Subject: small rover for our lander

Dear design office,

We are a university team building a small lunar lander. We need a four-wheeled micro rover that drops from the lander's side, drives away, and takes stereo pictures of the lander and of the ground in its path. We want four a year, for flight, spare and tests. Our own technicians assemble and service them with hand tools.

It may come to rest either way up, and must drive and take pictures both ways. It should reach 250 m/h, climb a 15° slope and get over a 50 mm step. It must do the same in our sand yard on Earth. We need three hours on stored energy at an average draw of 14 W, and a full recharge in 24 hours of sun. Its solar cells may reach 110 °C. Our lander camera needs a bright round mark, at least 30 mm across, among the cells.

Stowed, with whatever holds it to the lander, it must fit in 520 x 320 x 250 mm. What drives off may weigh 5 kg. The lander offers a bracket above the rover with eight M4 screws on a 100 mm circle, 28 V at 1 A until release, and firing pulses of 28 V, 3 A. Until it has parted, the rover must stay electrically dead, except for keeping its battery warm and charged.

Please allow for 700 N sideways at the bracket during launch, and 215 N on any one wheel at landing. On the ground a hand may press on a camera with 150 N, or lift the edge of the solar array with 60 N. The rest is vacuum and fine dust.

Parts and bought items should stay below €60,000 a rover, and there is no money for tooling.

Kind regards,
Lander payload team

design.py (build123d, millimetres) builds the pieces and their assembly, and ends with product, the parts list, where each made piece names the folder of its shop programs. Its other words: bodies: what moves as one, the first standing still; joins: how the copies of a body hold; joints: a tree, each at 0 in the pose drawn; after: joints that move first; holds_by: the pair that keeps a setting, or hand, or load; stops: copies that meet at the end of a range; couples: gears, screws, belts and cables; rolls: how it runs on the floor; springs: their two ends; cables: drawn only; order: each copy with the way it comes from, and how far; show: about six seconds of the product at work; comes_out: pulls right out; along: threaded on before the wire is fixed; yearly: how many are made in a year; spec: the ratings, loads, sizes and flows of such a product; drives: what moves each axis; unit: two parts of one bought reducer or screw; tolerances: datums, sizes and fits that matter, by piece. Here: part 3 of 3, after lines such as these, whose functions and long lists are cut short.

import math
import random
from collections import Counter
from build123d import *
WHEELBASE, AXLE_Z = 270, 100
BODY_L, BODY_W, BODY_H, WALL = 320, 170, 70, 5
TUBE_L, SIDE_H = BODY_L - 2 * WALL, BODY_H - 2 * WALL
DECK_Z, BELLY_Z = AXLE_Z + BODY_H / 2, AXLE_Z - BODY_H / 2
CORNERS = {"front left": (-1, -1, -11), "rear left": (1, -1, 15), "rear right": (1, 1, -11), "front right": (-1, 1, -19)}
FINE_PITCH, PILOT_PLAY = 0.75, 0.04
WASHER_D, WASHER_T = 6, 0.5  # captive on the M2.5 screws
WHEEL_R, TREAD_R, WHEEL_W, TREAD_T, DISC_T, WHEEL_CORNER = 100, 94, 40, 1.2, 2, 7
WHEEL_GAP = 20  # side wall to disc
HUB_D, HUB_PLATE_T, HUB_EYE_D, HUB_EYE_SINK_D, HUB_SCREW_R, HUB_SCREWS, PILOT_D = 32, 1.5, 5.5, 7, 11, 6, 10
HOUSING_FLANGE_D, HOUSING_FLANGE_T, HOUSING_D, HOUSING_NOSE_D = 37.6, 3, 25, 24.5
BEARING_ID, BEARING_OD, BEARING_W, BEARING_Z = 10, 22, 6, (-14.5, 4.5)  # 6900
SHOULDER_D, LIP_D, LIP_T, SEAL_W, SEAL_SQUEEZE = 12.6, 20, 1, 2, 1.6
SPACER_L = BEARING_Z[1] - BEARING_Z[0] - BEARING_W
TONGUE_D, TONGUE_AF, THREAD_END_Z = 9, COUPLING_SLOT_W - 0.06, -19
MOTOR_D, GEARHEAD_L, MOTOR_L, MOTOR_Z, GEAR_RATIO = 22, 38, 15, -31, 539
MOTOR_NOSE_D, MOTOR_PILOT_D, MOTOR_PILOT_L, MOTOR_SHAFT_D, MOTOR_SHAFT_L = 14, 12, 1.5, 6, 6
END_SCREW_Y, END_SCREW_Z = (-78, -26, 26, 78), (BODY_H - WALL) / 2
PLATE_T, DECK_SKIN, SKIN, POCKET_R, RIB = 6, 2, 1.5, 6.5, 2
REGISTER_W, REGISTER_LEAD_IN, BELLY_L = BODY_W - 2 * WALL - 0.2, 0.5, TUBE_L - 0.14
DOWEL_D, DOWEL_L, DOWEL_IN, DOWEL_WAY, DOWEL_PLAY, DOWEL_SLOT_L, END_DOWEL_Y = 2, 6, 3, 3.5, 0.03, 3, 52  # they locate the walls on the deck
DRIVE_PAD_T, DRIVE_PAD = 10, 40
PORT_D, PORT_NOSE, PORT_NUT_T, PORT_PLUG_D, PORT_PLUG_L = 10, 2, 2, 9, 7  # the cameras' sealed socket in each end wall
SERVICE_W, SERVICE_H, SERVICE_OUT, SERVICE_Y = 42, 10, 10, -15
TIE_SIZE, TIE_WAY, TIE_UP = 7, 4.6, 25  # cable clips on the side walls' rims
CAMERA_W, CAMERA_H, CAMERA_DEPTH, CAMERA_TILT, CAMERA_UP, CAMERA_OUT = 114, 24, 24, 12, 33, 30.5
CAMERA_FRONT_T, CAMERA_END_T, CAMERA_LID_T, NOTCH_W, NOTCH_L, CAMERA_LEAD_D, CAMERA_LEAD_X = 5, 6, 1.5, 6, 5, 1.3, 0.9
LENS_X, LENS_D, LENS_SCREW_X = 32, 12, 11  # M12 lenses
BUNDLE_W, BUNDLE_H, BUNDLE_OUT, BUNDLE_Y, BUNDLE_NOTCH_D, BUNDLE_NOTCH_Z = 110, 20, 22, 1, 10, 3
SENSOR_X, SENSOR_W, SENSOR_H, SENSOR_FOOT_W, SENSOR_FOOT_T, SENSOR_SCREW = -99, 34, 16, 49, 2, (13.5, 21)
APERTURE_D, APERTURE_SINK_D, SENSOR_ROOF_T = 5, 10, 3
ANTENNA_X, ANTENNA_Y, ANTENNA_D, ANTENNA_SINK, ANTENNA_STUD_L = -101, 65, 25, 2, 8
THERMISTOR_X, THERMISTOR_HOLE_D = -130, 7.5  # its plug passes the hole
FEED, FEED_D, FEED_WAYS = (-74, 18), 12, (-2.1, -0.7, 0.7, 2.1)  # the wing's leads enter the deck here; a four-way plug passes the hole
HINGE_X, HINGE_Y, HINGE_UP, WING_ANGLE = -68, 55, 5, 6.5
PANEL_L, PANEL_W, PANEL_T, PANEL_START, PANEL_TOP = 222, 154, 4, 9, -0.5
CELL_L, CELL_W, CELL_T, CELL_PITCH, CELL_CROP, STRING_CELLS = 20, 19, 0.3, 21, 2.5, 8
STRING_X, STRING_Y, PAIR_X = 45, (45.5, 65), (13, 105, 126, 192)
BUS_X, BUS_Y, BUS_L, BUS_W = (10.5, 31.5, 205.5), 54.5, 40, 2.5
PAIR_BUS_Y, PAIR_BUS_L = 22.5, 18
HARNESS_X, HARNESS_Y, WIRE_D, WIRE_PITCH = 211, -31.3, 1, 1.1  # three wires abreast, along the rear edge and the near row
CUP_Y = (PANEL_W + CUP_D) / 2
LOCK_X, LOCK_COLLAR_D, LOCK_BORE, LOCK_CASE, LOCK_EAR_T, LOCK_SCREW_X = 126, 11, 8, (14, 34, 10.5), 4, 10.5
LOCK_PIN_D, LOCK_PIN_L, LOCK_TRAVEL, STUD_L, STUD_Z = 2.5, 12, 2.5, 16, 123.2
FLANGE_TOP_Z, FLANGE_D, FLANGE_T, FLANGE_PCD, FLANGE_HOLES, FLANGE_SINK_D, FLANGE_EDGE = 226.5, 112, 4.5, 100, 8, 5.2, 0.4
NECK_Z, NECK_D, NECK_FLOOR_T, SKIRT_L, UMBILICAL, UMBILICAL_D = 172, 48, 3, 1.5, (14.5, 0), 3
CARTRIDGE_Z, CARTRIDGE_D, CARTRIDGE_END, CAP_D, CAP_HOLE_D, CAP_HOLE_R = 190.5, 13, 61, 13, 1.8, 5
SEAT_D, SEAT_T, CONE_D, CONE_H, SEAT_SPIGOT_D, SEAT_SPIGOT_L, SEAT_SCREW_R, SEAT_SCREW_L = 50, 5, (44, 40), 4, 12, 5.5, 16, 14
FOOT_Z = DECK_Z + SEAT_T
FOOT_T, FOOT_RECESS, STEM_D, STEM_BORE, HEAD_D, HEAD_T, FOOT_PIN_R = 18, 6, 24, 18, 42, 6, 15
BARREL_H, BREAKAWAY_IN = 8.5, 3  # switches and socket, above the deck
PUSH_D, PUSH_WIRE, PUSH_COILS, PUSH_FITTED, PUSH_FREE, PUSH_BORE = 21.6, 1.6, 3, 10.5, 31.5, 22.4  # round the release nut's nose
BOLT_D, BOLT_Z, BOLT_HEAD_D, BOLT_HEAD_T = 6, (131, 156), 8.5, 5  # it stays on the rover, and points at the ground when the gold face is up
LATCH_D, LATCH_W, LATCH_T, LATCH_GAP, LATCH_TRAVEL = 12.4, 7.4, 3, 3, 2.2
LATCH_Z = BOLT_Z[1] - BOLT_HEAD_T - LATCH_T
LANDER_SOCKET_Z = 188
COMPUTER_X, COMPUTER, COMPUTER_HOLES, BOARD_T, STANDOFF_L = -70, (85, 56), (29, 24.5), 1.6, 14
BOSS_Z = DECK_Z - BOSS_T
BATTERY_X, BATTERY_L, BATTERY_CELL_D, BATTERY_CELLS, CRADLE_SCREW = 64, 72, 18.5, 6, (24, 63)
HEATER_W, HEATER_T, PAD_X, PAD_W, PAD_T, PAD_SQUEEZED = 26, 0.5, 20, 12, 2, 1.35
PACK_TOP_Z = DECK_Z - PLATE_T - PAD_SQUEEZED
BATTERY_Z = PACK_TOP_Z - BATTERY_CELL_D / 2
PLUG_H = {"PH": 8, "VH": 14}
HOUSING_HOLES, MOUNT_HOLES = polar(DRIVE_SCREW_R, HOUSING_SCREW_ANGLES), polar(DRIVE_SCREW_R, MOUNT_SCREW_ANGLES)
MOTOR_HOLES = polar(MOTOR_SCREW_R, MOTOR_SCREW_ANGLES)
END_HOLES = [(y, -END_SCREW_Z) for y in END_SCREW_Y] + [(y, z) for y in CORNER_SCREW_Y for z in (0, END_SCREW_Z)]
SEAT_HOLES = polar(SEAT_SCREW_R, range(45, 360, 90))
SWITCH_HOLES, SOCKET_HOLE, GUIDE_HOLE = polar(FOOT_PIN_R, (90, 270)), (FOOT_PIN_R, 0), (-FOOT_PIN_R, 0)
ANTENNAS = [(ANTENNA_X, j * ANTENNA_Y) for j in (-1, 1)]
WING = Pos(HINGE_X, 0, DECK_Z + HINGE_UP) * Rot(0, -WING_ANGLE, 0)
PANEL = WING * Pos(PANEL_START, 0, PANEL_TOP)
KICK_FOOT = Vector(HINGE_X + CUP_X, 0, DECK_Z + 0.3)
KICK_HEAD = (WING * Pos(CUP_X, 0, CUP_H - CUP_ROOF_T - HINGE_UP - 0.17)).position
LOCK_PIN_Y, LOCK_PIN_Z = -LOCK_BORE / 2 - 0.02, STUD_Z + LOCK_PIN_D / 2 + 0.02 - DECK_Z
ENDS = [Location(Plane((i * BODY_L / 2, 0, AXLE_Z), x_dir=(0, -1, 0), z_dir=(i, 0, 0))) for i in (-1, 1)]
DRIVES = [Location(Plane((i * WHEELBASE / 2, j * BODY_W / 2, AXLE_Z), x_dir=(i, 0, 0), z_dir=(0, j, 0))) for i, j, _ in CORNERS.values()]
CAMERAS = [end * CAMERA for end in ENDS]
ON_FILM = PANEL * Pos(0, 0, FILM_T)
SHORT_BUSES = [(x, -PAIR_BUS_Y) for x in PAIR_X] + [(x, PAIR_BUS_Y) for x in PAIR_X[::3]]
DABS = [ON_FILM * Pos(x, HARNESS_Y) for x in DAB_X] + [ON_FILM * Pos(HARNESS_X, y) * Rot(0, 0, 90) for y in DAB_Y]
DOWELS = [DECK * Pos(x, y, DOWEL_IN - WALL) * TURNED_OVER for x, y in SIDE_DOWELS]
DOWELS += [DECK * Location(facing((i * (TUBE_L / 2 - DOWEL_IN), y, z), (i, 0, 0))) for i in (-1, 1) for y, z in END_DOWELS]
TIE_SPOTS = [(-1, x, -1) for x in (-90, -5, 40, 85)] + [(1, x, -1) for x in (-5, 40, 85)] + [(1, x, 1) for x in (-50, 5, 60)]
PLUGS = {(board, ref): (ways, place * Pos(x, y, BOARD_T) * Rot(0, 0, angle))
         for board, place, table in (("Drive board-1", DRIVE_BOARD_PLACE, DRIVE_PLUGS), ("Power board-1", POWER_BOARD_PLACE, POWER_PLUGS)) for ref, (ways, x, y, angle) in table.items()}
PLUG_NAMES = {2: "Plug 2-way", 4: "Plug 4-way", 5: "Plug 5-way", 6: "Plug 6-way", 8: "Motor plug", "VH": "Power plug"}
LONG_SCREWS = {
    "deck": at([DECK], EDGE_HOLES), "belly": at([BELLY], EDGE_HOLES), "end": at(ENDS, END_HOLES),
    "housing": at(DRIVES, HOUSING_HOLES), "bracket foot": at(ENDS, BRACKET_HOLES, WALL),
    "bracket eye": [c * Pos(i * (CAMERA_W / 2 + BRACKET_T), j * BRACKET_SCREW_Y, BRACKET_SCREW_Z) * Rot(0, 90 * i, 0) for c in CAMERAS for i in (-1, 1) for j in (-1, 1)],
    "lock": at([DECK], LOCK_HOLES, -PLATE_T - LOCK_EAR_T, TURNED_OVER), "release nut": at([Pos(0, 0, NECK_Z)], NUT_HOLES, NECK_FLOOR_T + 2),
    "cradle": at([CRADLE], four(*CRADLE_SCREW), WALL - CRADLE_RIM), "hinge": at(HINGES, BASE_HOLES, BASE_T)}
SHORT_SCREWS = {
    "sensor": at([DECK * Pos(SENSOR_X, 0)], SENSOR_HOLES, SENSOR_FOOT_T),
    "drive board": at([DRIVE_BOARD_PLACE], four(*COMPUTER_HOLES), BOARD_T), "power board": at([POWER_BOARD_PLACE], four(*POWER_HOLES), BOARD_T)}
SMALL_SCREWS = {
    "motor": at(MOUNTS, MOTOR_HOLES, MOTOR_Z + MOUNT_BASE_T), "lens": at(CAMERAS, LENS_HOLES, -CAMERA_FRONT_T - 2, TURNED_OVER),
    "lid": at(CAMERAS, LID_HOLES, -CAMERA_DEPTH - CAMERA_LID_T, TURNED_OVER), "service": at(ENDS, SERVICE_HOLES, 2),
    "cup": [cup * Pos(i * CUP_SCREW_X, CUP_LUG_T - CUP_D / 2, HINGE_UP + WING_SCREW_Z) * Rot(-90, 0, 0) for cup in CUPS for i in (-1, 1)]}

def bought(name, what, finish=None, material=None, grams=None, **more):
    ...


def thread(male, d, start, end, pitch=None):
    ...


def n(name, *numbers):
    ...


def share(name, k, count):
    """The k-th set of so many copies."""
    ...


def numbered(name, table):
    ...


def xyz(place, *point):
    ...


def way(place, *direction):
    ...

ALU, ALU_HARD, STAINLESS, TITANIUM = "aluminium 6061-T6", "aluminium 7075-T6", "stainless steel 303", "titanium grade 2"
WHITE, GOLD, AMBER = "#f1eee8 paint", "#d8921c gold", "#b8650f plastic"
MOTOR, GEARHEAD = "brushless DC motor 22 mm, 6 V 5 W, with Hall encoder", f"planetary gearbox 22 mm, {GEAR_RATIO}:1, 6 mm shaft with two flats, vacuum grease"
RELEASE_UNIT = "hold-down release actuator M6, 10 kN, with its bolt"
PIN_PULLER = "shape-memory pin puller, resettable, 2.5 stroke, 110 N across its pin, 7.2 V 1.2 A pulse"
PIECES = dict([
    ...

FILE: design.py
    bought("Seat screw", f"ISO4762 M5x{SEAT_SCREW_L}, thread lock", "stainless steel"), bought("Dowel", f"ISO2338 {DOWEL_D}x{DOWEL_L}", "stainless steel"), bought("Thin nut", "ISO4035 M6, thread lock", "stainless steel"),
    bought("Wing stud", f"ISO4762 M3x{STUD_L}, thread lock", "stainless steel"), bought("Stud nut", "ISO4035 M3, thread lock", "stainless steel"),
    bought("Mount screw", "socket cap screw M2.5x14 with captive washer, thread lock", "stainless steel", "stainless steel 304", 0.8, threads=[thread(True, 2.5, 0, WASHER_T - 14)]),
    bought("Frame screw", "socket cap screw M2.5x10 with captive washer, thread lock", "stainless steel", "stainless steel 304", 0.7, threads=[thread(True, 2.5, 0, WASHER_T - 10)]),
    bought("Short screw", "socket cap screw M2.5x6 with captive washer, thread lock", "stainless steel", "stainless steel 304", 0.6, threads=[thread(True, 2.5, 0, WASHER_T - 6)]),
    bought("Standoff", "hexagon standoff M2.5 x 14, male and female", "stainless steel", "stainless steel 303", 2.3, threads=[thread(True, 2.5, 0, -6), thread(False, 2.5, STANDOFF_L, STANDOFF_L - 6)]),
    bought("Bearing inner ring", "BEARING 6900"), bought("Bearing outer ring", "BEARING 6900"),
    bought("Wave spring", "crest-to-crest wave spring for a 22 bore, free height 22, 30 N at 13", "stainless steel", "stainless spring steel 301", 2),
    bought("Retaining ring", "snap ring SB 22 for a bore, 1 thick", "stainless steel", "stainless spring steel 301", 0.9, flexible=True),
    bought("Gearhead case", GEARHEAD, "stainless steel", "stainless steel 304", 42,
           threads=[*[thread(False, 2, (x, y, 0), (x, y, -5)) for x, y in MOTOR_HOLES], thread(False, MOTOR_NOSE_D, -GEARHEAD_L, 2 - GEARHEAD_L, 0.5)]),

    bought("Gearhead output", GEARHEAD, "steel", "stainless steel 420", 32), bought("Gearhead pinion", GEARHEAD, "steel", "stainless steel 420", 0.3),
    bought("Motor stator", MOTOR, "stainless steel", "stainless steel 304", 21, threads=[thread(True, MOTOR_NOSE_D, 0, 2, 0.5)]), bought("Motor rotor", MOTOR, "blackened steel", "stainless steel 420", 10),
    bought("Camera", "camera module 5 MP, M12 lens, 3.3 V 0.3 W", "black plastic", ALU, 9),
    # only the rear one's cover holds the arming link; the front one's covers the computer's test lines
    bought("Service connector", "Micro-D connector, 37 ways, with cover and arming link", "#5a3a28 plastic", ALU, 9),
    bought("Camera socket", "sealed bulkhead socket M10 x 0.75, 24 ways, keyed", "stainless steel", "stainless steel 304", 4, threads=[thread(True, PORT_D, -WALL, PORT_NOSE, FINE_PITCH)]),
    bought("Camera plug", "sealed push-pull plug, 24 ways, keyed, side entry", "stainless steel", "stainless steel 304", 3),
    bought("Vent screen", "rimmed wire-mesh disc 12 x 0.5, 20 um openings", "stainless steel", "stainless steel 316", 0.2),
    bought("Deck grommet", "slit sealing grommet for a 12 hole in 6, four 1 mm wires", "#d9a014 rubber", "silicone", 1.2),
    bought("Sensor grommet", "slit sealing grommet for a 12 hole in 2, one 1.2 mm lead", "white rubber", "silicone", 0.6),
    bought("Edge grommet", "slit sealing grommet for a 6 x 5 notch, two 1.3 mm leads", "white rubber", "silicone", 0.2), bought("Umbilical grommet", "sleeve grommet 1.8 x 3 x 9", "white rubber", "silicone", 0.1),
    bought("Staking", "bead of epoxy staking compound", "#e0a070 plastic", "epoxy", 0.05), bought("Harness tape", "polyimide tape, 12 wide", "#e08a10 plastic", "PET", 0.02, flexible=True),
    bought("Mirror cube", "alignment mirror cube 6 mm", "chrome", "glass", 0.5),
    bought("Sun sensor", "two-axis sun sensor, I2C, 3.3 V", "black plastic", ALU, 7),
    bought("Antenna", "2.4 GHz puck antenna, 25 mm, M6 stud", "black plastic", "PPS-GF40", 5, threads=[thread(True, 6, 0, -ANTENNA_STUD_L)]),
    bought("Deck thermistor", "potted thermistor 10 k", "white plastic", "PPS-GF40", 0.6),
    bought("Solar cell string", "string of 8 covered triple-junction solar cells in series, 19.2 V 60 mA", "#0b0b10 plastic", "glass", 3.2),
    bought("Solar cell pair", "pair of covered triple-junction solar cells in series, 4.8 V 60 mA", "#0b0b10 plastic", "glass", 0.8),
    bought("Blocking diode", "flat blocking diode 60 V 1 A", "#2c3036 plastic", "glass", 0.3),
    bought("Release nut", RELEASE_UNIT, "stainless steel", "stainless steel 304", 118,
           threads=[thread(False, 8, (0, j * 8.5, CARTRIDGE_Z - NECK_Z - NECK_FLOOR_T), (0, j * 3.5, CARTRIDGE_Z - NECK_Z - NECK_FLOOR_T), 1) for j in (-1, 1)]),
    bought("Release bolt", RELEASE_UNIT, "stainless steel", "stainless steel 17-4PH", 6, threads=[thread(True, BOLT_D, -4, BOLT_Z[0] - BOLT_Z[1] + BOLT_HEAD_T)]),
    bought("Release latch", RELEASE_UNIT, "steel", "stainless steel 420", 0.6),
    bought("Wing lock case", PIN_PULLER, "aluminium", ALU, 14), bought("Wing lock pin", PIN_PULLER, "steel", "stainless steel 420", 0.5),
    bought("Release cartridge", "release cartridge M8 x 1 with bayonet socket, 28 V 3 A pulse", "chrome", "stainless steel 304", 32, threads=[thread(True, 8, 0, -4.5, 1)]),
    bought("Safety cap", "shorting cap for the release cartridge", "#b3201a plastic", "PA6", 0.7),
    bought("Separation switch", "sealed plunger switch M6, 3 mm travel, closed when free, 30 V 1 A", "stainless steel", "stainless steel 304", 5, threads=[thread(True, 6, -PLATE_T, BARREL_H)]),
    bought("Breakaway socket", "breakaway connector socket M6, 2 ways, 28 V 1 A", "gold", "brass C360", 4, threads=[thread(True, 6, -PLATE_T, BARREL_H)]),
    bought("Breakaway plug", "breakaway connector plug M5, floating, 2 ways, 28 V 1 A", "gold", "brass C360", 2, threads=[thread(True, 5, 0, FOOT_T - FOOT_RECESS + 1)]),
    bought("Lander socket", "miniature socket, 2 ways, 28 V 1 A", "black plastic", "PPS-GF40", 0.6), bought("Cable clip", "bonded cable clip, 4.6 bore", "#ece6d2 plastic", "PA6", 0.3),
    bought("Computer", "single-board computer, 4 cores 1.5 GHz, 4 GB, 2.4 GHz WLAN, four camera inputs, 5 V 4.2 W", "#1d5c34 plastic", "FR4", 42),
    bought("Battery pack", "lithium-ion battery pack 2S3P of 18650 cells, 7.2 V 7.8 Ah 56 Wh, with protection board, cell fuses and two thermistors", "#3b74b8 plastic", "steel", 295),
    bought("Battery heater", "polyimide film heater 7.2 V 3 W with thermostat and thermal fuse", AMBER, "PET", 4),
    *[bought(name, "JST VH header and plug, 2 ways, 10 A" if ways == "VH" else f"JST PH header and plug, {ways} ways, 2 A", "#ece6d2 plastic", "PA6", 1.5 if ways == "VH" else 0.1 * ways + 0.2) for ways, name in PLUG_NAMES.items()],
])

SCREWS = {**numbered("Frame screw", LONG_SCREWS), **numbered("Short screw", SHORT_SCREWS), **numbered("Small screw", SMALL_SCREWS)}
PLUG_COPY = {key: f"{PLUG_NAMES[kind]}-{k + 1}" for kind in PLUG_NAMES for k, key in enumerate(key for key, (ways, _) in PLUGS.items() if ways == kind)}


def screws(use, k, count):
    return SCREWS[use][k * count:(k + 1) * count]


STRINGS, DIODES = n("Solar cell string", 1, 2, 3, 4), n("Blocking diode", 1, 2, 3, 4)
PAIR_COPIES, STAKING = n("Solar cell pair", 1, 2, 3, 4), share("Staking", 0, len(DABS))
ON_WING = share("Bus strip", 0, 7) + share("Short bus strip", 0, len(SHORT_BUSES)) + ["Wing fitting-1"]
ON_CELLS = STRINGS + PAIR_COPIES + DIODES + STAKING + ["Harness tape-1"]
FAR_BUSES = ["Short bus strip-5", "Bus strip-7", "Bus strip-7", "Short bus strip-6"]
ON_SIDE = [[f"Cable clip-{k + 1}" for k, spot in enumerate(TIE_SPOTS) if spot[0] == j] for j in (-1, 1)]
TAPES = [n("Tape strip", 1, 2, 5), n("Tape strip", 3, 4)]
JAWS = {"rear jaw": 1, "front jaw": -1}
BODIES = {
    "body": ["Deck-1"],
    **{f"{name} wheel": [f"{piece}-{k + 1}" for piece in ("Wheel", "Hub plate", "Wheel shaft", "Bearing spacer", "Lock nut", "Gearhead output", "Coupling disc")]
       + share("Hub screw", k, HUB_SCREWS) + share("Bearing inner ring", k, 2) for k, name in enumerate(CORNERS)},
    **{f"{name} rotor": [f"Motor rotor-{k + 1}", f"Gearhead pinion-{k + 1}"] for k, name in enumerate(CORNERS)},
    "wing": ["Wing panel-1", "Wing film-1", *ON_WING, *ON_CELLS, *n("Hinge pin", 1, 2), *n("Stop screw", 1, 2), *n("Spring cup", 1, 2), *SCREWS["cup"], "Wing stud-1", "Stud nut-1"],
    "lock pin": ["Wing lock pin-1"],
    "pedestal": ["Pedestal-1", "Push-off spring-1", "Separation flange-1", "Release nut-1", "Breakaway plug-1", "Lander socket-1", "Umbilical grommet-1", *n("Release cartridge", 1, 2), *n("Safety cap", 1, 2), *n("Column wrap", 1, 2), *n("Dish wrap", 1, 2), *SCREWS["release nut"]],
    "rear jaw": ["Release latch-1"], "front jaw": ["Release latch-2"]}

JOINS = [
    *[[f"{a}-{k}", f"{b}-{k}", how] for k in (1, 2, 3, 4) for a, b, how in (
        ("Dust seal", "Bearing housing", "glue"), ("Retaining ring", "Bearing housing", "snap"), ("Gearhead pinion", "Motor rotor", "glue"))],
    *[[pin, "Wing panel-1", "press"] for pin in n("Hinge pin", 1, 2)], *[[pin, "Deck-1", "press"] for pin in share("Dowel", 0, len(DOWELS))], ["Guide pin-1", "Release seat-1", "press"],
    *[[f"{a}-{k}", f"{b}-{k}", how] for k in (1, 2) for a, b, how in (
        ("Camera wrap", "Camera housing", "glue"), ("Tape hood", "Camera housing", "glue"), ("Harness wrap", "End wall", "glue"), ("Vent screen", "End wall", "glue"),
        ("Camera plug", "Camera socket", "press"), ("Safety cap", "Release cartridge", "press"))],  # the plug latches and the cap goes on by a bayonet
    *[[f"{wrap}-{k}", on, "glue"] for k in (1, 2) for wrap, on in (("Dish wrap", "Separation flange-1"), ("Column wrap", "Pedestal-1"))],
    *[[strip, f"End wall-{k + 1}", "glue"] for k in (0, 1) for strip in TAPES[k]],
    ["Deck grommet-1", "Deck-1", "snap"], ["Sensor grommet-1", "Deck-1", "snap"], ["Umbilical grommet-1", "Pedestal-1", "snap"],
    ["Deck thermistor-1", "Deck-1", "glue"], ["Sun sensor-1", "Sensor housing-1", "glue"], ["Mirror cube-1", "Sensor housing-1", "glue"], ["Lander socket-1", "Release nut-1", "glue"],
    ["Push-off spring-1", "Pedestal-1", "glue"],  # it stays with the lander
    *[[clip, f"Side wall-{k + 1}", "glue"] for k in (0, 1) for clip in ON_SIDE[k]],
    ["Insulation-1", "Belly plate-1", "glue"], ["Belly blanket-1", "Insulation-1", "glue"], ["Mark field-1", "Belly blanket-1", "glue"], ["Belly mark-1", "Mark field-1", "glue"], ["Battery heater-1", "Battery pack-1", "glue"], ["Thermal pad-1", "Deck-1", "glue"],
    *[[pad, on, "glue"] for k, on in enumerate(("Battery cradle-1", "Deck-1")) for pad in share("Battery pad", k, 2)],
    ["Wing film-1", "Wing panel-1", "glue"], *[[copy, "Wing film-1", "glue"] for copy in ON_WING + ON_CELLS],
    *[[copy, f"Bus strip-{3 * k + bus}", "solder"] for k in (0, 1) for name, buses in (("Blocking diode", (1, 2)), ("Solar cell string", (2, 3))) for copy in share(name, k, 2) for bus in buses],
    *[[pair, bus, "solder"] for k, pair in enumerate(PAIR_COPIES) for bus in (f"Short bus strip-{k + 1}", FAR_BUSES[k])],
    *[[copy, board, "solder"] for (board, _), copy in PLUG_COPY.items()]]  # only the header is soldered; its plug pulls out


def put(copies, direction=None, travel=20, **more):
    return {"put": [copies] if isinstance(copies, str) else copies, **({"from": direction, "travel": travel} if direction else {}), **more}


def drive_steps(k):
    """One drive is built into its side wall."""
    out, inward, i = way(DRIVES[k], 0, 0, 1), way(DRIVES[k], 0, 0, -1), k + 1
    bearing = lambda b: [f"Bearing outer ring-{2 * k + b}", f"Bearing inner ring-{2 * k + b}"]
    return [put(f"Bearing housing-{i}", out), put(screws("housing", k, 3), out), put(f"Dust seal-{i}", out, 10), put(bearing(2), inward, 30), put(f"Wheel shaft-{i}", out, 45),
            put(f"Bearing spacer-{i}", inward, 30), put(f"Wave spring-{i}", inward, 30), put(bearing(1), inward), put(f"Lock nut-{i}", inward), put(f"Retaining ring-{i}", inward),
            put(f"Coupling disc-{i}", inward), put(f"@gearmotor {i}", inward, 25), put(share("Mount screw", k, len(MOUNT_HOLES)), inward, 70)]


def gearmotor_group(k):
    out = way(DRIVES[k], 0, 0, 1)
    return {"group": f"gearmotor {k + 1}", "steps": [
        put([f"Gearhead {part}-{k + 1}" for part in ("case", "output", "pinion")]), put([f"Motor {part}-{k + 1}" for part in ("stator", "rotor")], way(DRIVES[k], 0, 0, -1)),
        put(f"Motor mount-{k + 1}", out), put(screws("motor", k, 3), out, 30)]}


def camera_group(k):
    back, side = way(CAMERAS[k], 0, 0, -1), lambda i: way(CAMERAS[k], i, 0, 0)
    return {"group": f"camera {k + 1}", "steps": [
        put(f"Camera housing-{k + 1}"), put(share("Camera", k, 2), back, 30), put(screws("lens", k, 4), back, 30), put(f"Edge grommet-{k + 1}", back), put(f"Camera lid-{k + 1}", back), put(screws("lid", k, 4), back),
        *[step for b, i in enumerate((-1, 1)) for step in (put(f"Camera bracket-{2 * k + b + 1}", side(i)), put(screws("bracket eye", 2 * k + b, 2), side(i)))]]}


def end_steps(k):
    """What goes on an end wall once the body is shut. The cameras plug in from outside."""
    out, i = way(ENDS[k], 0, 0, 1), k + 1
    return [put(f"@camera {i}", out, 30), put(screws("bracket foot", k, 4), out, 40), put(f"Camera wrap-{i}", way(CAMERAS[k], 0, 0, 1)), put(f"Tape hood-{i}", way(ENDS[k], 0, 1, 0)),
            put(f"Camera plug-{i}", out, 30), put(f"Harness wrap-{i}", out, 40), put(TAPES[k], out, 30)]


TOP, BELOW = [0, 0, 1], [0, 0, -1]
WING_UP = way(WING, 0, 0, 1)
ON_BELLY = [[screw for screw, (_, y) in zip(screws("end", k, len(END_HOLES)), END_HOLES) if y == (2 * k - 1) * END_SCREW_Z] for k in (0, 1)]
ORDER = [
    *[gearmotor_group(k) for k in range(4)],
    {"group": "left side", "steps": [put("Side wall-1"), *drive_steps(0), *drive_steps(1), put(ON_SIDE[0], [0, 1, 0])]},
    {"group": "right side", "steps": [put("Side wall-2"), *drive_steps(2), *drive_steps(3), put(ON_SIDE[1], [0, -1, 0])]},
    *[camera_group(k) for k in (0, 1)],
    {"group": "sun sensor", "steps": [put("Sensor housing-1"), put("Sun sensor-1", BELOW), put("Mirror cube-1", TOP)]},
    {"group": "stud", "steps": [put("Wing stud-1"), put("Stud nut-1", WING_UP)]},
    {"group": "wing", "steps": [
        put("Wing panel-1"), put("Wing film-1", WING_UP), put(ON_WING, WING_UP), put(STRINGS + PAIR_COPIES, WING_UP), put(DIODES, WING_UP), put([*STAKING, "Harness tape-1"], WING_UP),
        put(n("Stop screw", 1, 2), WING_UP), put("@stud", way(WING, 0, 0, -1)),
        *[step for k, j in enumerate((-1, 1)) for step in (put(f"Spring cup-{k + 1}", [0, j, 0]), put(screws("cup", k, 2), [0, j, 0]), put(f"Hinge base-{k + 1}", BELOW), put(f"Hinge pin-{k + 1}", [0, j, 0]))]]},
    {"group": "pedestal", "steps": [
        put("Pedestal-1"), put("Breakaway plug-1", BELOW, 30), put("Separation flange-1", TOP), put("Umbilical grommet-1", TOP, 70),
        put(["Release nut-1", "Release bolt-1", *n("Release latch", 1, 2)], TOP, 110), put(SCREWS["release nut"], TOP, 60), put("Lander socket-1", TOP, 50), put("Push-off spring-1", BELOW, 30),
        *[step for k, j in ((1, -1), (2, 1)) for step in (put(f"Release cartridge-{k}", [0, j, 0], 30), put(f"Safety cap-{k}", [0, j, 0]),
                                                        put(f"Dish wrap-{k}", [-j, 0, 0], 50), put(f"Column wrap-{k}", [-j, 0, 0], 50))]]},
    *[{"group": board[:-2].lower(), "steps": [put(board), put([copy for (on, _), copy in PLUG_COPY.items() if on == board], BELOW)]} for board in ("Drive board-1", "Power board-1")],
    {"group": "cradle", "steps": [put("Battery cradle-1"), put(n("Battery pad", 1, 2), TOP)]},
    {"group": "battery", "steps": [put("Battery pack-1"), put("Battery heater-1", TOP)]},
    {"group": "seat", "steps": [put("Release seat-1"), put("Guide pin-1", TOP)]},
    *[{"group": f"end {k + 1}", "steps": [put(f"End wall-{k + 1}"), put([f"Camera socket-{k + 1}", f"Vent screen-{k + 1}"], [-i, 0, 0]), put(f"Service connector-{k + 1}", [i, 0, 0]), put(screws("service", k, 2), [i, 0, 0])]}
      for k, i in enumerate((-1, 1))],
    put("Deck-1"), put(n("Dowel", 1, 2), BELOW), put(n("Dowel", 3, 4), [-1, 0, 0]), put(n("Dowel", 5, 6), [1, 0, 0]),
    put(["Deck grommet-1", "Sensor grommet-1", "Deck thermistor-1", *n("Antenna", 1, 2)], TOP), put("@seat", TOP), put("@sun sensor", TOP), put(SCREWS["sensor"], TOP),
    put([*n("Separation switch", 1, 2), "Breakaway socket-1", *n("Thin nut", 1, 2)], BELOW), put(share("Seat screw", 0, len(SEAT_HOLES)), BELOW),
    put(["Wing lock case-1", "Wing lock pin-1"], BELOW), put(SCREWS["lock"], BELOW),
    put("@left side", BELOW, 70), put("@right side", BELOW, 70), put(SCREWS["deck"], TOP),
    *[step for k, i in enumerate((-1, 1)) for step in (put(f"@end {k + 1}", [i, 0, 0]), put([s for s in screws("end", k, len(END_HOLES)) if s not in ON_BELLY[k]], [i, 0, 0]))],
    put(n("Kick spring", 1, 2), TOP), put("@wing", TOP, 40), put(SCREWS["hinge"], TOP),
    put(["Thermal pad-1", *n("Battery pad", 3, 4)], BELOW, 70), put("Computer-1", BELOW, 70), put("@battery", BELOW, 70), put(n("Standoff", 1, 2, 3, 4), BELOW, 70), put("@cradle", BELOW, 70), put(SCREWS["cradle"], BELOW, 70),
    put("@drive board", BELOW, 60), put("@power board", BELOW, 60), put(SCREWS["drive board"] + SCREWS["power board"], BELOW, 60),
    put("Belly plate-1", BELOW), put(SCREWS["belly"], BELOW), put(ON_BELLY[0], [-1, 0, 0]), put(ON_BELLY[1], [1, 0, 0]),
    put("Insulation-1", BELOW), put("Belly blanket-1", BELOW), put("Mark field-1", BELOW), put("Belly mark-1", BELOW), *end_steps(0), *end_steps(1),
    *[put(copies, way(DRIVES[k], 0, 0, 1), 50) for k in range(4) for copies in (f"Wheel-{k + 1}", f"Hub plate-{k + 1}", share("Hub screw", k, HUB_SCREWS))],
    put("@pedestal", TOP, 60)]  # its bolt is drawn tight from above, so it goes on and off a closed rover


def lead(d, finish, *corners, bodies=None):
    """A cable along straight runs, bent at three and a half diameters' radius."""
    points = [Vector(*c) for c in corners]
    runs = [(b - a).normalized() for a, b in zip(points, points[1:])]
    bodies = bodies or ["body"] * len(points)
    through = [(bodies[0], points[0], runs[0])]
    for body, corner, before, after in zip(bodies[1:], points[1:], runs, runs[1:]):
        reach = 3.5 * d * math.tan(math.radians(before.get_angle(after)) / 2)
        through += [(body, corner - before * reach, before), (body, corner + after * reach, after)]
    through.append((bodies[-1], points[-1], runs[-1]))
    return {"d": d, "finish": finish, "through": [[body, [round(v, 2) for v in point], [round(v, 3) for v in run]] for body, point, run in through]}


def socket(board, ref, z):
    """The last two corners of a lead that rises from the height z into a plug."""
    ways, place = PLUGS[f"{board} board-1", ref]
    x, y, top = xyz(place, 0, -0.55, PLUG_H["VH" if ways == "VH" else "PH"])
    return [(x, y, z), (x, y, top)]


def on_panel(*points):
    return [xyz(ON_FILM, x, y, 0.7 + CELL_T) for x, y in points]


def wing_lead(panel_points, loop_y, side):
    """From the panel over the hinge line, down through the deck, and aft through the upper clips to the power board."""
    x, y, run, high, low = FEED[0] + side, FEED[1], RUN_Y - 0.75 * side, AXLE_Z + TIE_UP, 83 + side
    plug_x = socket("Power", "BT1", low)[0][0]
    corners = [(HINGE_X + 4, loop_y, DECK_Z + 6.5), (x, y - 8, DECK_Z + 9), (x, y, DECK_Z + 7), (x, y, high), (x, run, high), (plug_x, run, high), (plug_x, run, low), *socket("Power", "BT1", low)]
    return lead(WIRE_D, WIRE, *panel_points, *corners, bodies=["wing"] * len(panel_points) + ["body"] * len(corners))


def camera_lead(k, i):
    """From the camera, out of the housing's underside, to the plug on the end wall."""
    x, notch = CAMERA_LEAD_X * i, NOTCH_L / 2 - CAMERA_DEPTH
    return lead(CAMERA_LEAD_D, WIRE, *[xyz(CAMERAS[k], *p) for p in ((i * (LENS_X - 8.5), 0, -12), (x + 10 * i, 4, -16), (x, 4, notch), (x, -CAMERA_H, notch))],
                xyz(ENDS[k], x, BUNDLE_Y + PORT_PLUG_D / 2, PORT_NOSE + PORT_PLUG_L / 2))


def port_lead(k, i, *inside):
    """From the back of the cameras' socket, past the motors, to the computer."""
    x, back = CAMERA_LEAD_X * i, -WALL - PORT_NUT_T
    return lead(CAMERA_LEAD_D, WIRE, *[xyz(ENDS[k], x, y, z) for y, z in ((BUNDLE_Y, back), (BUNDLE_Y, back - 4.7), (MOTOR_D / 2 + 7, back - 4.7), (MOTOR_D / 2 + 7, -24))], *inside)


def service_loop(k, reach, rise):
    """An arming or test lead, which leaves the service connector and lies in a loop over the wrap."""
    half, y, out = SERVICE_W / 2, SERVICE_Y, BUNDLE_OUT + 3
    return lead(1.5, WIRE, *[xyz(ENDS[k], *p) for p in ((half, y, 2 + rise / 3), (reach, y, 5 + rise), (reach, y + 2, out - 3), (reach - 8, 1 + rise, out + 0.5),
                                                         (-8 - rise, 2 + rise, out + 1), (-half - 14 - rise, y + 1, out), (-half - 14 - rise, y, 5), (-half, y, 2 + rise / 3))])


WIRE, BLACK, RED, BLUE = "white plastic", "black plastic", "#b3201a plastic", "#24407a plastic"
LINK_Z = BOSS_Z - BOARD_T - 2.1  # the computer's side-entry sockets
LINK_X = [COMPUTER_X + i * 40.5 for i in (-1, 1)]
MOTOR_TAIL_Y, MOTOR_UNDER = BODY_W / 2 + MOTOR_Z - GEARHEAD_L - MOTOR_L + 4, AXLE_Z - MOTOR_D / 2
PACK_END = BATTERY_X + BATTERY_L / 2
(INNER_X, OUTER_X), (OUTER_Y, INNER_Y) = ([v + i * WIRE_PITCH for i in (-1, 1)] for v in (HARNESS_X, HARNESS_Y))
TEST_LEADS = (((-62, 2, 12), (-68, 10, 13), (-89, 25, 15)), ((-56.5, 4, 17), (-59, 11, 18), (-68, 21, 18)))
RUN_Y, RUN_Z = BODY_W / 2 - WALL - TIE_SIZE / 2, AXLE_Z - TIE_UP  # through the lower clips
# Rails
#   Battery, 7.2 V (6.4 to 8.15), 5 A fused: pack -> power board J1 -> arming link in the rear service connector (J2), on three contacts a side. Pulling the link stops every load.
#   Main rail, 7.2 V, 4 A at peak: two transistors in series on the power board, one for each separation switch (J6), each with a delay against bounce; J3 -> drive board J5, 3 A. The controller's RUN line stops all bridges.
#   5 V, 1.1 A: step-down converter on the power board -> computer and cameras (J5). 3.3 V, 0.1 A: regulator on the drive board -> controller, Hall sensors, sun sensor.
#   Charge, 8.14 V, 0.45 A from the wing and 1 A from the lander, 2 A fused: step-down charger on the power board, which reads a pack thermistor of its own (J7) and charges only from 0 to 40 C, stowed too.
#     It is fed through diodes by the wing (BT1; five strings of 8 cells, 19.2 V at 28 C and 14.9 V at 110 C, 0.3 A in all) or by the lander (J9; 28 V, through the breakaway connector).
# Loads
#   Four gearmotors, three phases and three Hall sensors each: bridges U2 to U5 and plugs J1 to J4 of the drive board, 1 A at peak. No brakes.
#   Battery heater, 1 A fused, fed ahead of the separation switches, and two pack thermistors: power board J7. Wing lock, 2 A fused, on the main rail: power board J10.
#   The controller holds the heater off, restarts the computer and frees the wing through drive board J6 -> power board J8.
#   Sun sensor: drive board J8. Deck thermistor: drive board J9. Inertial unit: on the drive board.
#   Four cameras, through a sealed socket in each end wall, two antennas and the front service connector: computer. Computer to controller: screened serial link, drive board J7, the only plug of five ways.
#   Release cartridges: fired by the lander, through their own sockets.
# Each cable is one bundle of all the cores of its plug; only the wing's leads are single wires
CABLES = [
    *[lead(2.4, BLACK, (-WHEELBASE / 2, j * MOTOR_TAIL_Y, MOTOR_UNDER), (-WHEELBASE / 2, j * MOTOR_TAIL_Y, 79), *socket("Drive", ref, 79)) for j, ref in ((-1, "J1"), (1, "J4"))],
    *[lead(2.4, BLACK, (WHEELBASE / 2, j * MOTOR_TAIL_Y, MOTOR_UNDER), (WHEELBASE / 2, j * MOTOR_TAIL_Y, 79), (106, j * RUN_Y, RUN_Z - 0.7), (-22, j * RUN_Y, RUN_Z - 0.7), *socket("Drive", ref, 79)) for j, ref in ((-1, "J2"), (1, "J3"))],
    lead(2.6, RED, (PACK_END, -7, BATTERY_Z), (PACK_END + 11, -7, BATTERY_Z), (PACK_END + 11, -22, 75), *socket("Power", "J1", 75)),
    lead(2.6, RED, xyz(ENDS[1], 0, SERVICE_Y, -WALL - 1), (117, 0, AXLE_Z - SERVICE_Y), (117, 0, 80), (80, -12, 75), *socket("Power", "J2", 75)),
    lead(2.6, RED, *socket("Power", "J3", 75)[::-1], *socket("Drive", "J5", 75)),
    lead(1.8, BLUE, (BATTERY_X + HEATER_W / 2 - 2, 0, PACK_TOP_Z - 0.9), (BATTERY_X + HEATER_W / 2 + 2, 0, PACK_TOP_Z - 1.2), (PACK_END + 8, 0, PACK_TOP_Z - 1.2), (PACK_END + 8, 0, 83), *socket("Power", "J7", 83)),
    lead(1.4, RED, *[(x, y, DECK_Z + LOCK_PIN_Z) for x, y in ((LOCK_X, LOCK_CASE[0] / 2 - LOCK_CASE[1]), (LOCK_X, -38), (112, -38))], (112, -38, 84), *socket("Power", "J10", 84)),
    lead(1.6, RED, *socket("Power", "J5", 84)[::-1], (-12, 9, 84), (-12, 0, LINK_Z - 5), (-20, 0, LINK_Z), (LINK_X[1], 0, LINK_Z)),
    lead(2, BLUE, *socket("Power", "J8", 80)[::-1], *socket("Drive", "J6", 80)),
    lead(1.2, BLUE, *socket("Drive", "J7", 92)[::-1], (-119, -4, 92), (-119, 0, LINK_Z), (LINK_X[0], 0, LINK_Z)),
    lead(1.2, WIRE, (SENSOR_X, 0, DECK_Z + SENSOR_H - SENSOR_ROOF_T - 6), (SENSOR_X, 0, BOSS_Z + 2), (-118, 5, BOSS_Z + 2), (-118, 5, 92), *socket("Drive", "J8", 92)),
    lead(1, WIRE, (THERMISTOR_X, 0, DECK_Z - DECK_SKIN), (THERMISTOR_X, 0, 125), (-121, 17, 125), (-121, 17, 90), *socket("Drive", "J9", 90)),
    *[lead(1.1, BLACK, (x, y, DECK_Z - ANTENNA_SINK - ANTENNA_STUD_L), (x, y, LINK_Z), (-84, y * 0.6, LINK_Z), (-84, y * 0.36, BOSS_Z - BOARD_T - 0.5)) for x, y in ANTENNAS],
    *[camera_lead(k, i) for k in (0, 1) for i in (-1, 1)],
    *[port_lead(0, i, (-124, -12 * i, LINK_Z), (LINK_X[0], -12 * i, LINK_Z)) for i in (-1, 1)],
    *[port_lead(1, i, (102, -RUN_Y * i, RUN_Z + 1.3), (-15, -RUN_Y * i, RUN_Z + 1.3), (-15, -30 * i, 106), (-20, -12 * i, LINK_Z), (LINK_X[1], -12 * i, LINK_Z)) for i in (-1, 1)],
    lead(1.6, BLUE, xyz(ENDS[0], 0, SERVICE_Y, -WALL - 1), (-118, 0, AXLE_Z + SERVICE_Y), (-104, -RUN_Y, RUN_Z), (-72, -RUN_Y, RUN_Z), (-62, -52, LINK_Z - 2), (-62, -26, BOSS_Z - BOARD_T - 0.8)),
    *[lead(1.2, WIRE, (x, y, DECK_Z - PLATE_T - 9), (x, y, 84 + k * 2), *socket("Power", "J6", 84 + k * 2)) for k, (x, y) in enumerate(SWITCH_HOLES)],
    lead(1.4, WIRE, (*SOCKET_HOLE, DECK_Z - PLATE_T - 5), (*SOCKET_HOLE, 110), (FOOT_PIN_R, 30, 80), *socket("Power", "J9", 80)),
    lead(1.2, WIRE, (*SOCKET_HOLE, FOOT_Z + FOOT_T + 1), (*SOCKET_HOLE, 161), (*UMBILICAL, 164), (*UMBILICAL, LANDER_SOCKET_Z), bodies=["pedestal"] * 4),
    # the two returns, the side rows' plus, and the middle string's plus
    wing_lead(on_panel((BUS_X[2], 42), (HARNESS_X, 42), (HARNESS_X, -26), (205, HARNESS_Y), (28, HARNESS_Y), (8, -26)), -12, FEED_WAYS[0]),
    wing_lead(on_panel((BUS_X[2], -58), (OUTER_X, -58), (OUTER_X, -38), (205, OUTER_Y), (28, OUTER_Y), (8, -27.5)), -13.5, FEED_WAYS[1]),
    wing_lead(on_panel((BUS_X[0], -62), (1, -62), (1, -30)), -15, FEED_WAYS[2]),
    wing_lead(on_panel((PAIR_X[0] - 4, PAIR_BUS_Y), (1, PAIR_BUS_Y), (1, 12)), 4, FEED_WAYS[3]),
    *[lead(WIRE_D, WIRE, *points, bodies=["wing"] * len(points)) for points in (
        on_panel((BUS_X[0], 62), (2.2, 62), (2.2, -41), (BUS_X[0], -41)),
        *[on_panel((a + 2, -PAIR_BUS_Y), (a + 10, INNER_Y), (b - 12, INNER_Y), (b - 4, -PAIR_BUS_Y)) for a, b in (PAIR_X[:2], PAIR_X[2:])],
        on_panel((PAIR_X[3] + 6, PAIR_BUS_Y), (INNER_X, PAIR_BUS_Y), (INNER_X, -41), (BUS_X[2], -41)))],
    *[service_loop(k, reach, rise) for k in (0, 1) for reach, rise in ((44, 0), (49, 3), (54, 6))],
    # two test leads leave the front service connector, and end in sleeves beside the wrap
    *[lead(d, finish, *[xyz(ENDS[0], *p) for p in points]) for start, bend, tip in TEST_LEADS for d, finish, points in (
        (1.2, WIRE, ((-SERVICE_W / 2, SERVICE_Y - 2, start[2] / 2), (start[0] + 3, SERVICE_Y - 2, start[2] / 2), start)), (4.5, BLUE, (start, bend, tip)))]]


def fit(point, size, **more):
    return {"at": list(point), "size": size, **more}


def face_within(point, within):
    return {"at": list(point), "place": within}


def ends_of(length, y):
    """A plate's two ends, which set the gap between the end walls."""
    return [face_within((i * length / 2, y, -WALL / 2), 0.03) for i in (-1, 1)]


def fits(*features):
    return {"general": "ISO 2768-fH", "features": list(features)}


product = {
    "name": "Four-wheeled lunar micro rover",
    "yearly": 4,
    "pieces": PIECES,
    "bodies": BODIES,
    "joins": JOINS,
    "joints": [
        *[{"name": f"{name} {part}", "type": "hinge", "on": "body", "moves": f"{name} {part}", "at": xyz(place, 0, 0, z), "axis": [0, 1, 0]}
          for name, place in zip(CORNERS, DRIVES) for part, z in (("wheel", BEARING_Z[1]), ("rotor", MOTOR_Z - GEARHEAD_L))],
        {"name": "wing", "type": "hinge", "on": "body", "moves": "wing", "at": xyz(WING, 0, 0, 0), "axis": [0, -1, 0], "range": [-WING_ANGLE, 0], "holds_by": ["Wing lock pin-1", "Wing stud-1"]},
        # the pin stands over the stud's head from stowing until the controller heats the puller's wire, after the drop
        {"name": "wing lock", "type": "slide", "on": "body", "moves": "lock pin", "at": [LOCK_X, LOCK_PIN_Y, DECK_Z + LOCK_PIN_Z], "axis": [0, 1, 0], "range": [0, LOCK_TRAVEL],
         "after": {"wing": -WING_ANGLE}, "holds_by": ["Wing lock pin-1", "Wing lock case-1"]},
        {"name": "release", "type": "slide", "on": "body", "moves": "pedestal", "at": [0, 0, FOOT_Z], "axis": TOP, "range": [0, 60], "comes_out": True,
         "after": dict.fromkeys(JAWS, LATCH_TRAVEL), "holds_by": ["Release latch-1", "Release bolt-1"]},
        *[{"name": jaw, "type": "slide", "on": "pedestal", "moves": jaw, "at": [i * BOLT_D, 0, LATCH_Z], "axis": [i, 0, 0], "range": [0, LATCH_TRAVEL], "holds_by": "load"} for jaw, i in JAWS.items()]],
    "stops": [{"joint": "wing", "at": 0, "between": ["Stop screw-1", "Hinge base-1"]}, {"joint": "wing", "at": -WING_ANGLE, "between": ["Spring cup-1", "Deck-1"]},
              {"joint": "release", "at": 0, "between": ["Pedestal-1", "Release seat-1"]},
              {"joint": "wing lock", "at": 0, "between": ["Wing lock pin-1", "Wing lock case-1"]}, {"joint": "wing lock", "at": LOCK_TRAVEL, "between": ["Wing lock pin-1", "Wing stud-1"]},
              *[{"joint": jaw, "at": end, "between": [f"Release latch-{k + 1}", met]} for k, jaw in enumerate(JAWS) for end, met in ((0, "Release bolt-1"), (LATCH_TRAVEL, "Release nut-1"))]],
    "couples": [{"follows": f"{name} rotor", "drive": f"{name} wheel", "ratio": GEAR_RATIO, "between": [f"Gearhead pinion-{k + 1}", f"Gearhead output-{k + 1}"], "unit": True} for k, name in enumerate(CORNERS)],
    # 8 rpm at the wheel is 300 m/h; the controller reads each bridge's current and limits it at the peak torque
    "drives": [{"joint": f"{name} wheel", "by": [f"Motor stator-{k + 1}", f"Motor rotor-{k + 1}"], "rated": 0.7, "peak": 1.5, "speed": 48, "brake": False} for k, name in enumerate(CORNERS)],
    "rolls": {"along": [-1, 0, 0], "wheels": [[f"{name} wheel", f"Wheel-{k + 1}"] for k, name in enumerate(CORNERS)]},
    "springs": [*[{"copy": f"Kick spring-{k + 1}", "from": ["body", list(KICK_FOOT + (0, j * CUP_Y, 0))], "to": ["wing", list(KICK_HEAD + (0, j * CUP_Y, 0))]} for k, j in enumerate((-1, 1))],
                {"copy": "Push-off spring-1", "from": ["body", [0, 0, FOOT_Z + CONE_H]], "to": ["pedestal", [0, 0, FOOT_Z + CONE_H + PUSH_FITTED]]}],
    "cables": CABLES,
    "order": ORDER,
    "show": [{"move": {"roll": 400}, "seconds": 2.2}, {"move": {"roll": 0}, "seconds": 1.6}, {"move": {"wing": -WING_ANGLE}, "seconds": 0.5},
             {"move": {"wing lock": LOCK_TRAVEL, **dict.fromkeys(JAWS, LATCH_TRAVEL)}, "seconds": 0.3}, {"move": {"release": 60}, "seconds": 0.9},
             {"move": {"wing lock": 0}, "seconds": 0.2}, {"move": {"wing": 0}, "seconds": 0.5}],

    "spec": {"size": [470, 290, 230], "grams": 4500, "volts": 7.2, "watts": 14, "run_hours": 3, "hot": {"Battery heater-1": 25}, "mates": [["Separation flange-1", "PCD 100"]],
             # landing on one wheel, 15 g at launch, and a hand on the wing and on a camera
             "loads": [{"on": "Wheel-1", "newtons": 215, "way": TOP, "at": [-WHEELBASE / 2, -BODY_W / 2 - WHEEL_GAP - WHEEL_W / 2, 0]},
                       {"on": "Separation flange-1", "newtons": 700, "way": [1, 0, 0], "at": [0, 0, FLANGE_TOP_Z]},
                       {"on": "Wing panel-1", "newtons": 60, "way": TOP, "at": xyz(PANEL, PANEL_L, 0, 0)},
                       {"on": "Camera housing-1", "newtons": 150, "way": BELOW, "at": xyz(CAMERAS[0], 0, CAMERA_H / 2, -CAMERA_DEPTH / 2)}]},
    "tolerances": {
        "Wheel shaft": fits(fit((BEARING_ID / 2, 0, BEARING_Z[1]), "js6", ra=0.8), fit((0, (PILOT_D - PILOT_PLAY) / 2, WHEEL_GAP + 1), "js8"), *[face_within((0, j * TONGUE_AF / 2, THREAD_END_Z - 2), 0.02) for j in (-1, 1)]),
        "Bearing housing": fits(fit((BEARING_OD / 2, 0, BEARING_Z[1]), "H7", ra=0.8), fit(((HOUSING_D - PILOT_PLAY) / 2, 0, -DRIVE_PAD_T), "js7")),
        "Bearing spacer": fits(*[face_within(((SHOULDER_D + BEARING_ID) / 4, 0, z), 0.01) for z in (0, SPACER_L)]),
        "Motor mount": fits(fit((HOUSING_D / 2, 0, -DRIVE_PAD_T - 3), "H7"), fit((MOTOR_PILOT_D / 2, 0, MOTOR_Z + 1), "H7")),
        "Side wall": fits(*[fit((i * WHEELBASE / 2, HOUSING_D / 2, -WALL - 1), "H7") for i in (-1, 1)], *ends_of(TUBE_L, SIDE_H / 3)),
        "Deck": fits(fit((SEAT_SPIGOT_D / 2, 0, -WALL / 2), "H7"), *ends_of(TUBE_L, 0)),
        "Belly plate": fits(*ends_of(BELLY_L, 0), *[face_within((0, j * REGISTER_W / 2, -WALL - 0.2), 0.03) for j in (-1, 1)])}}
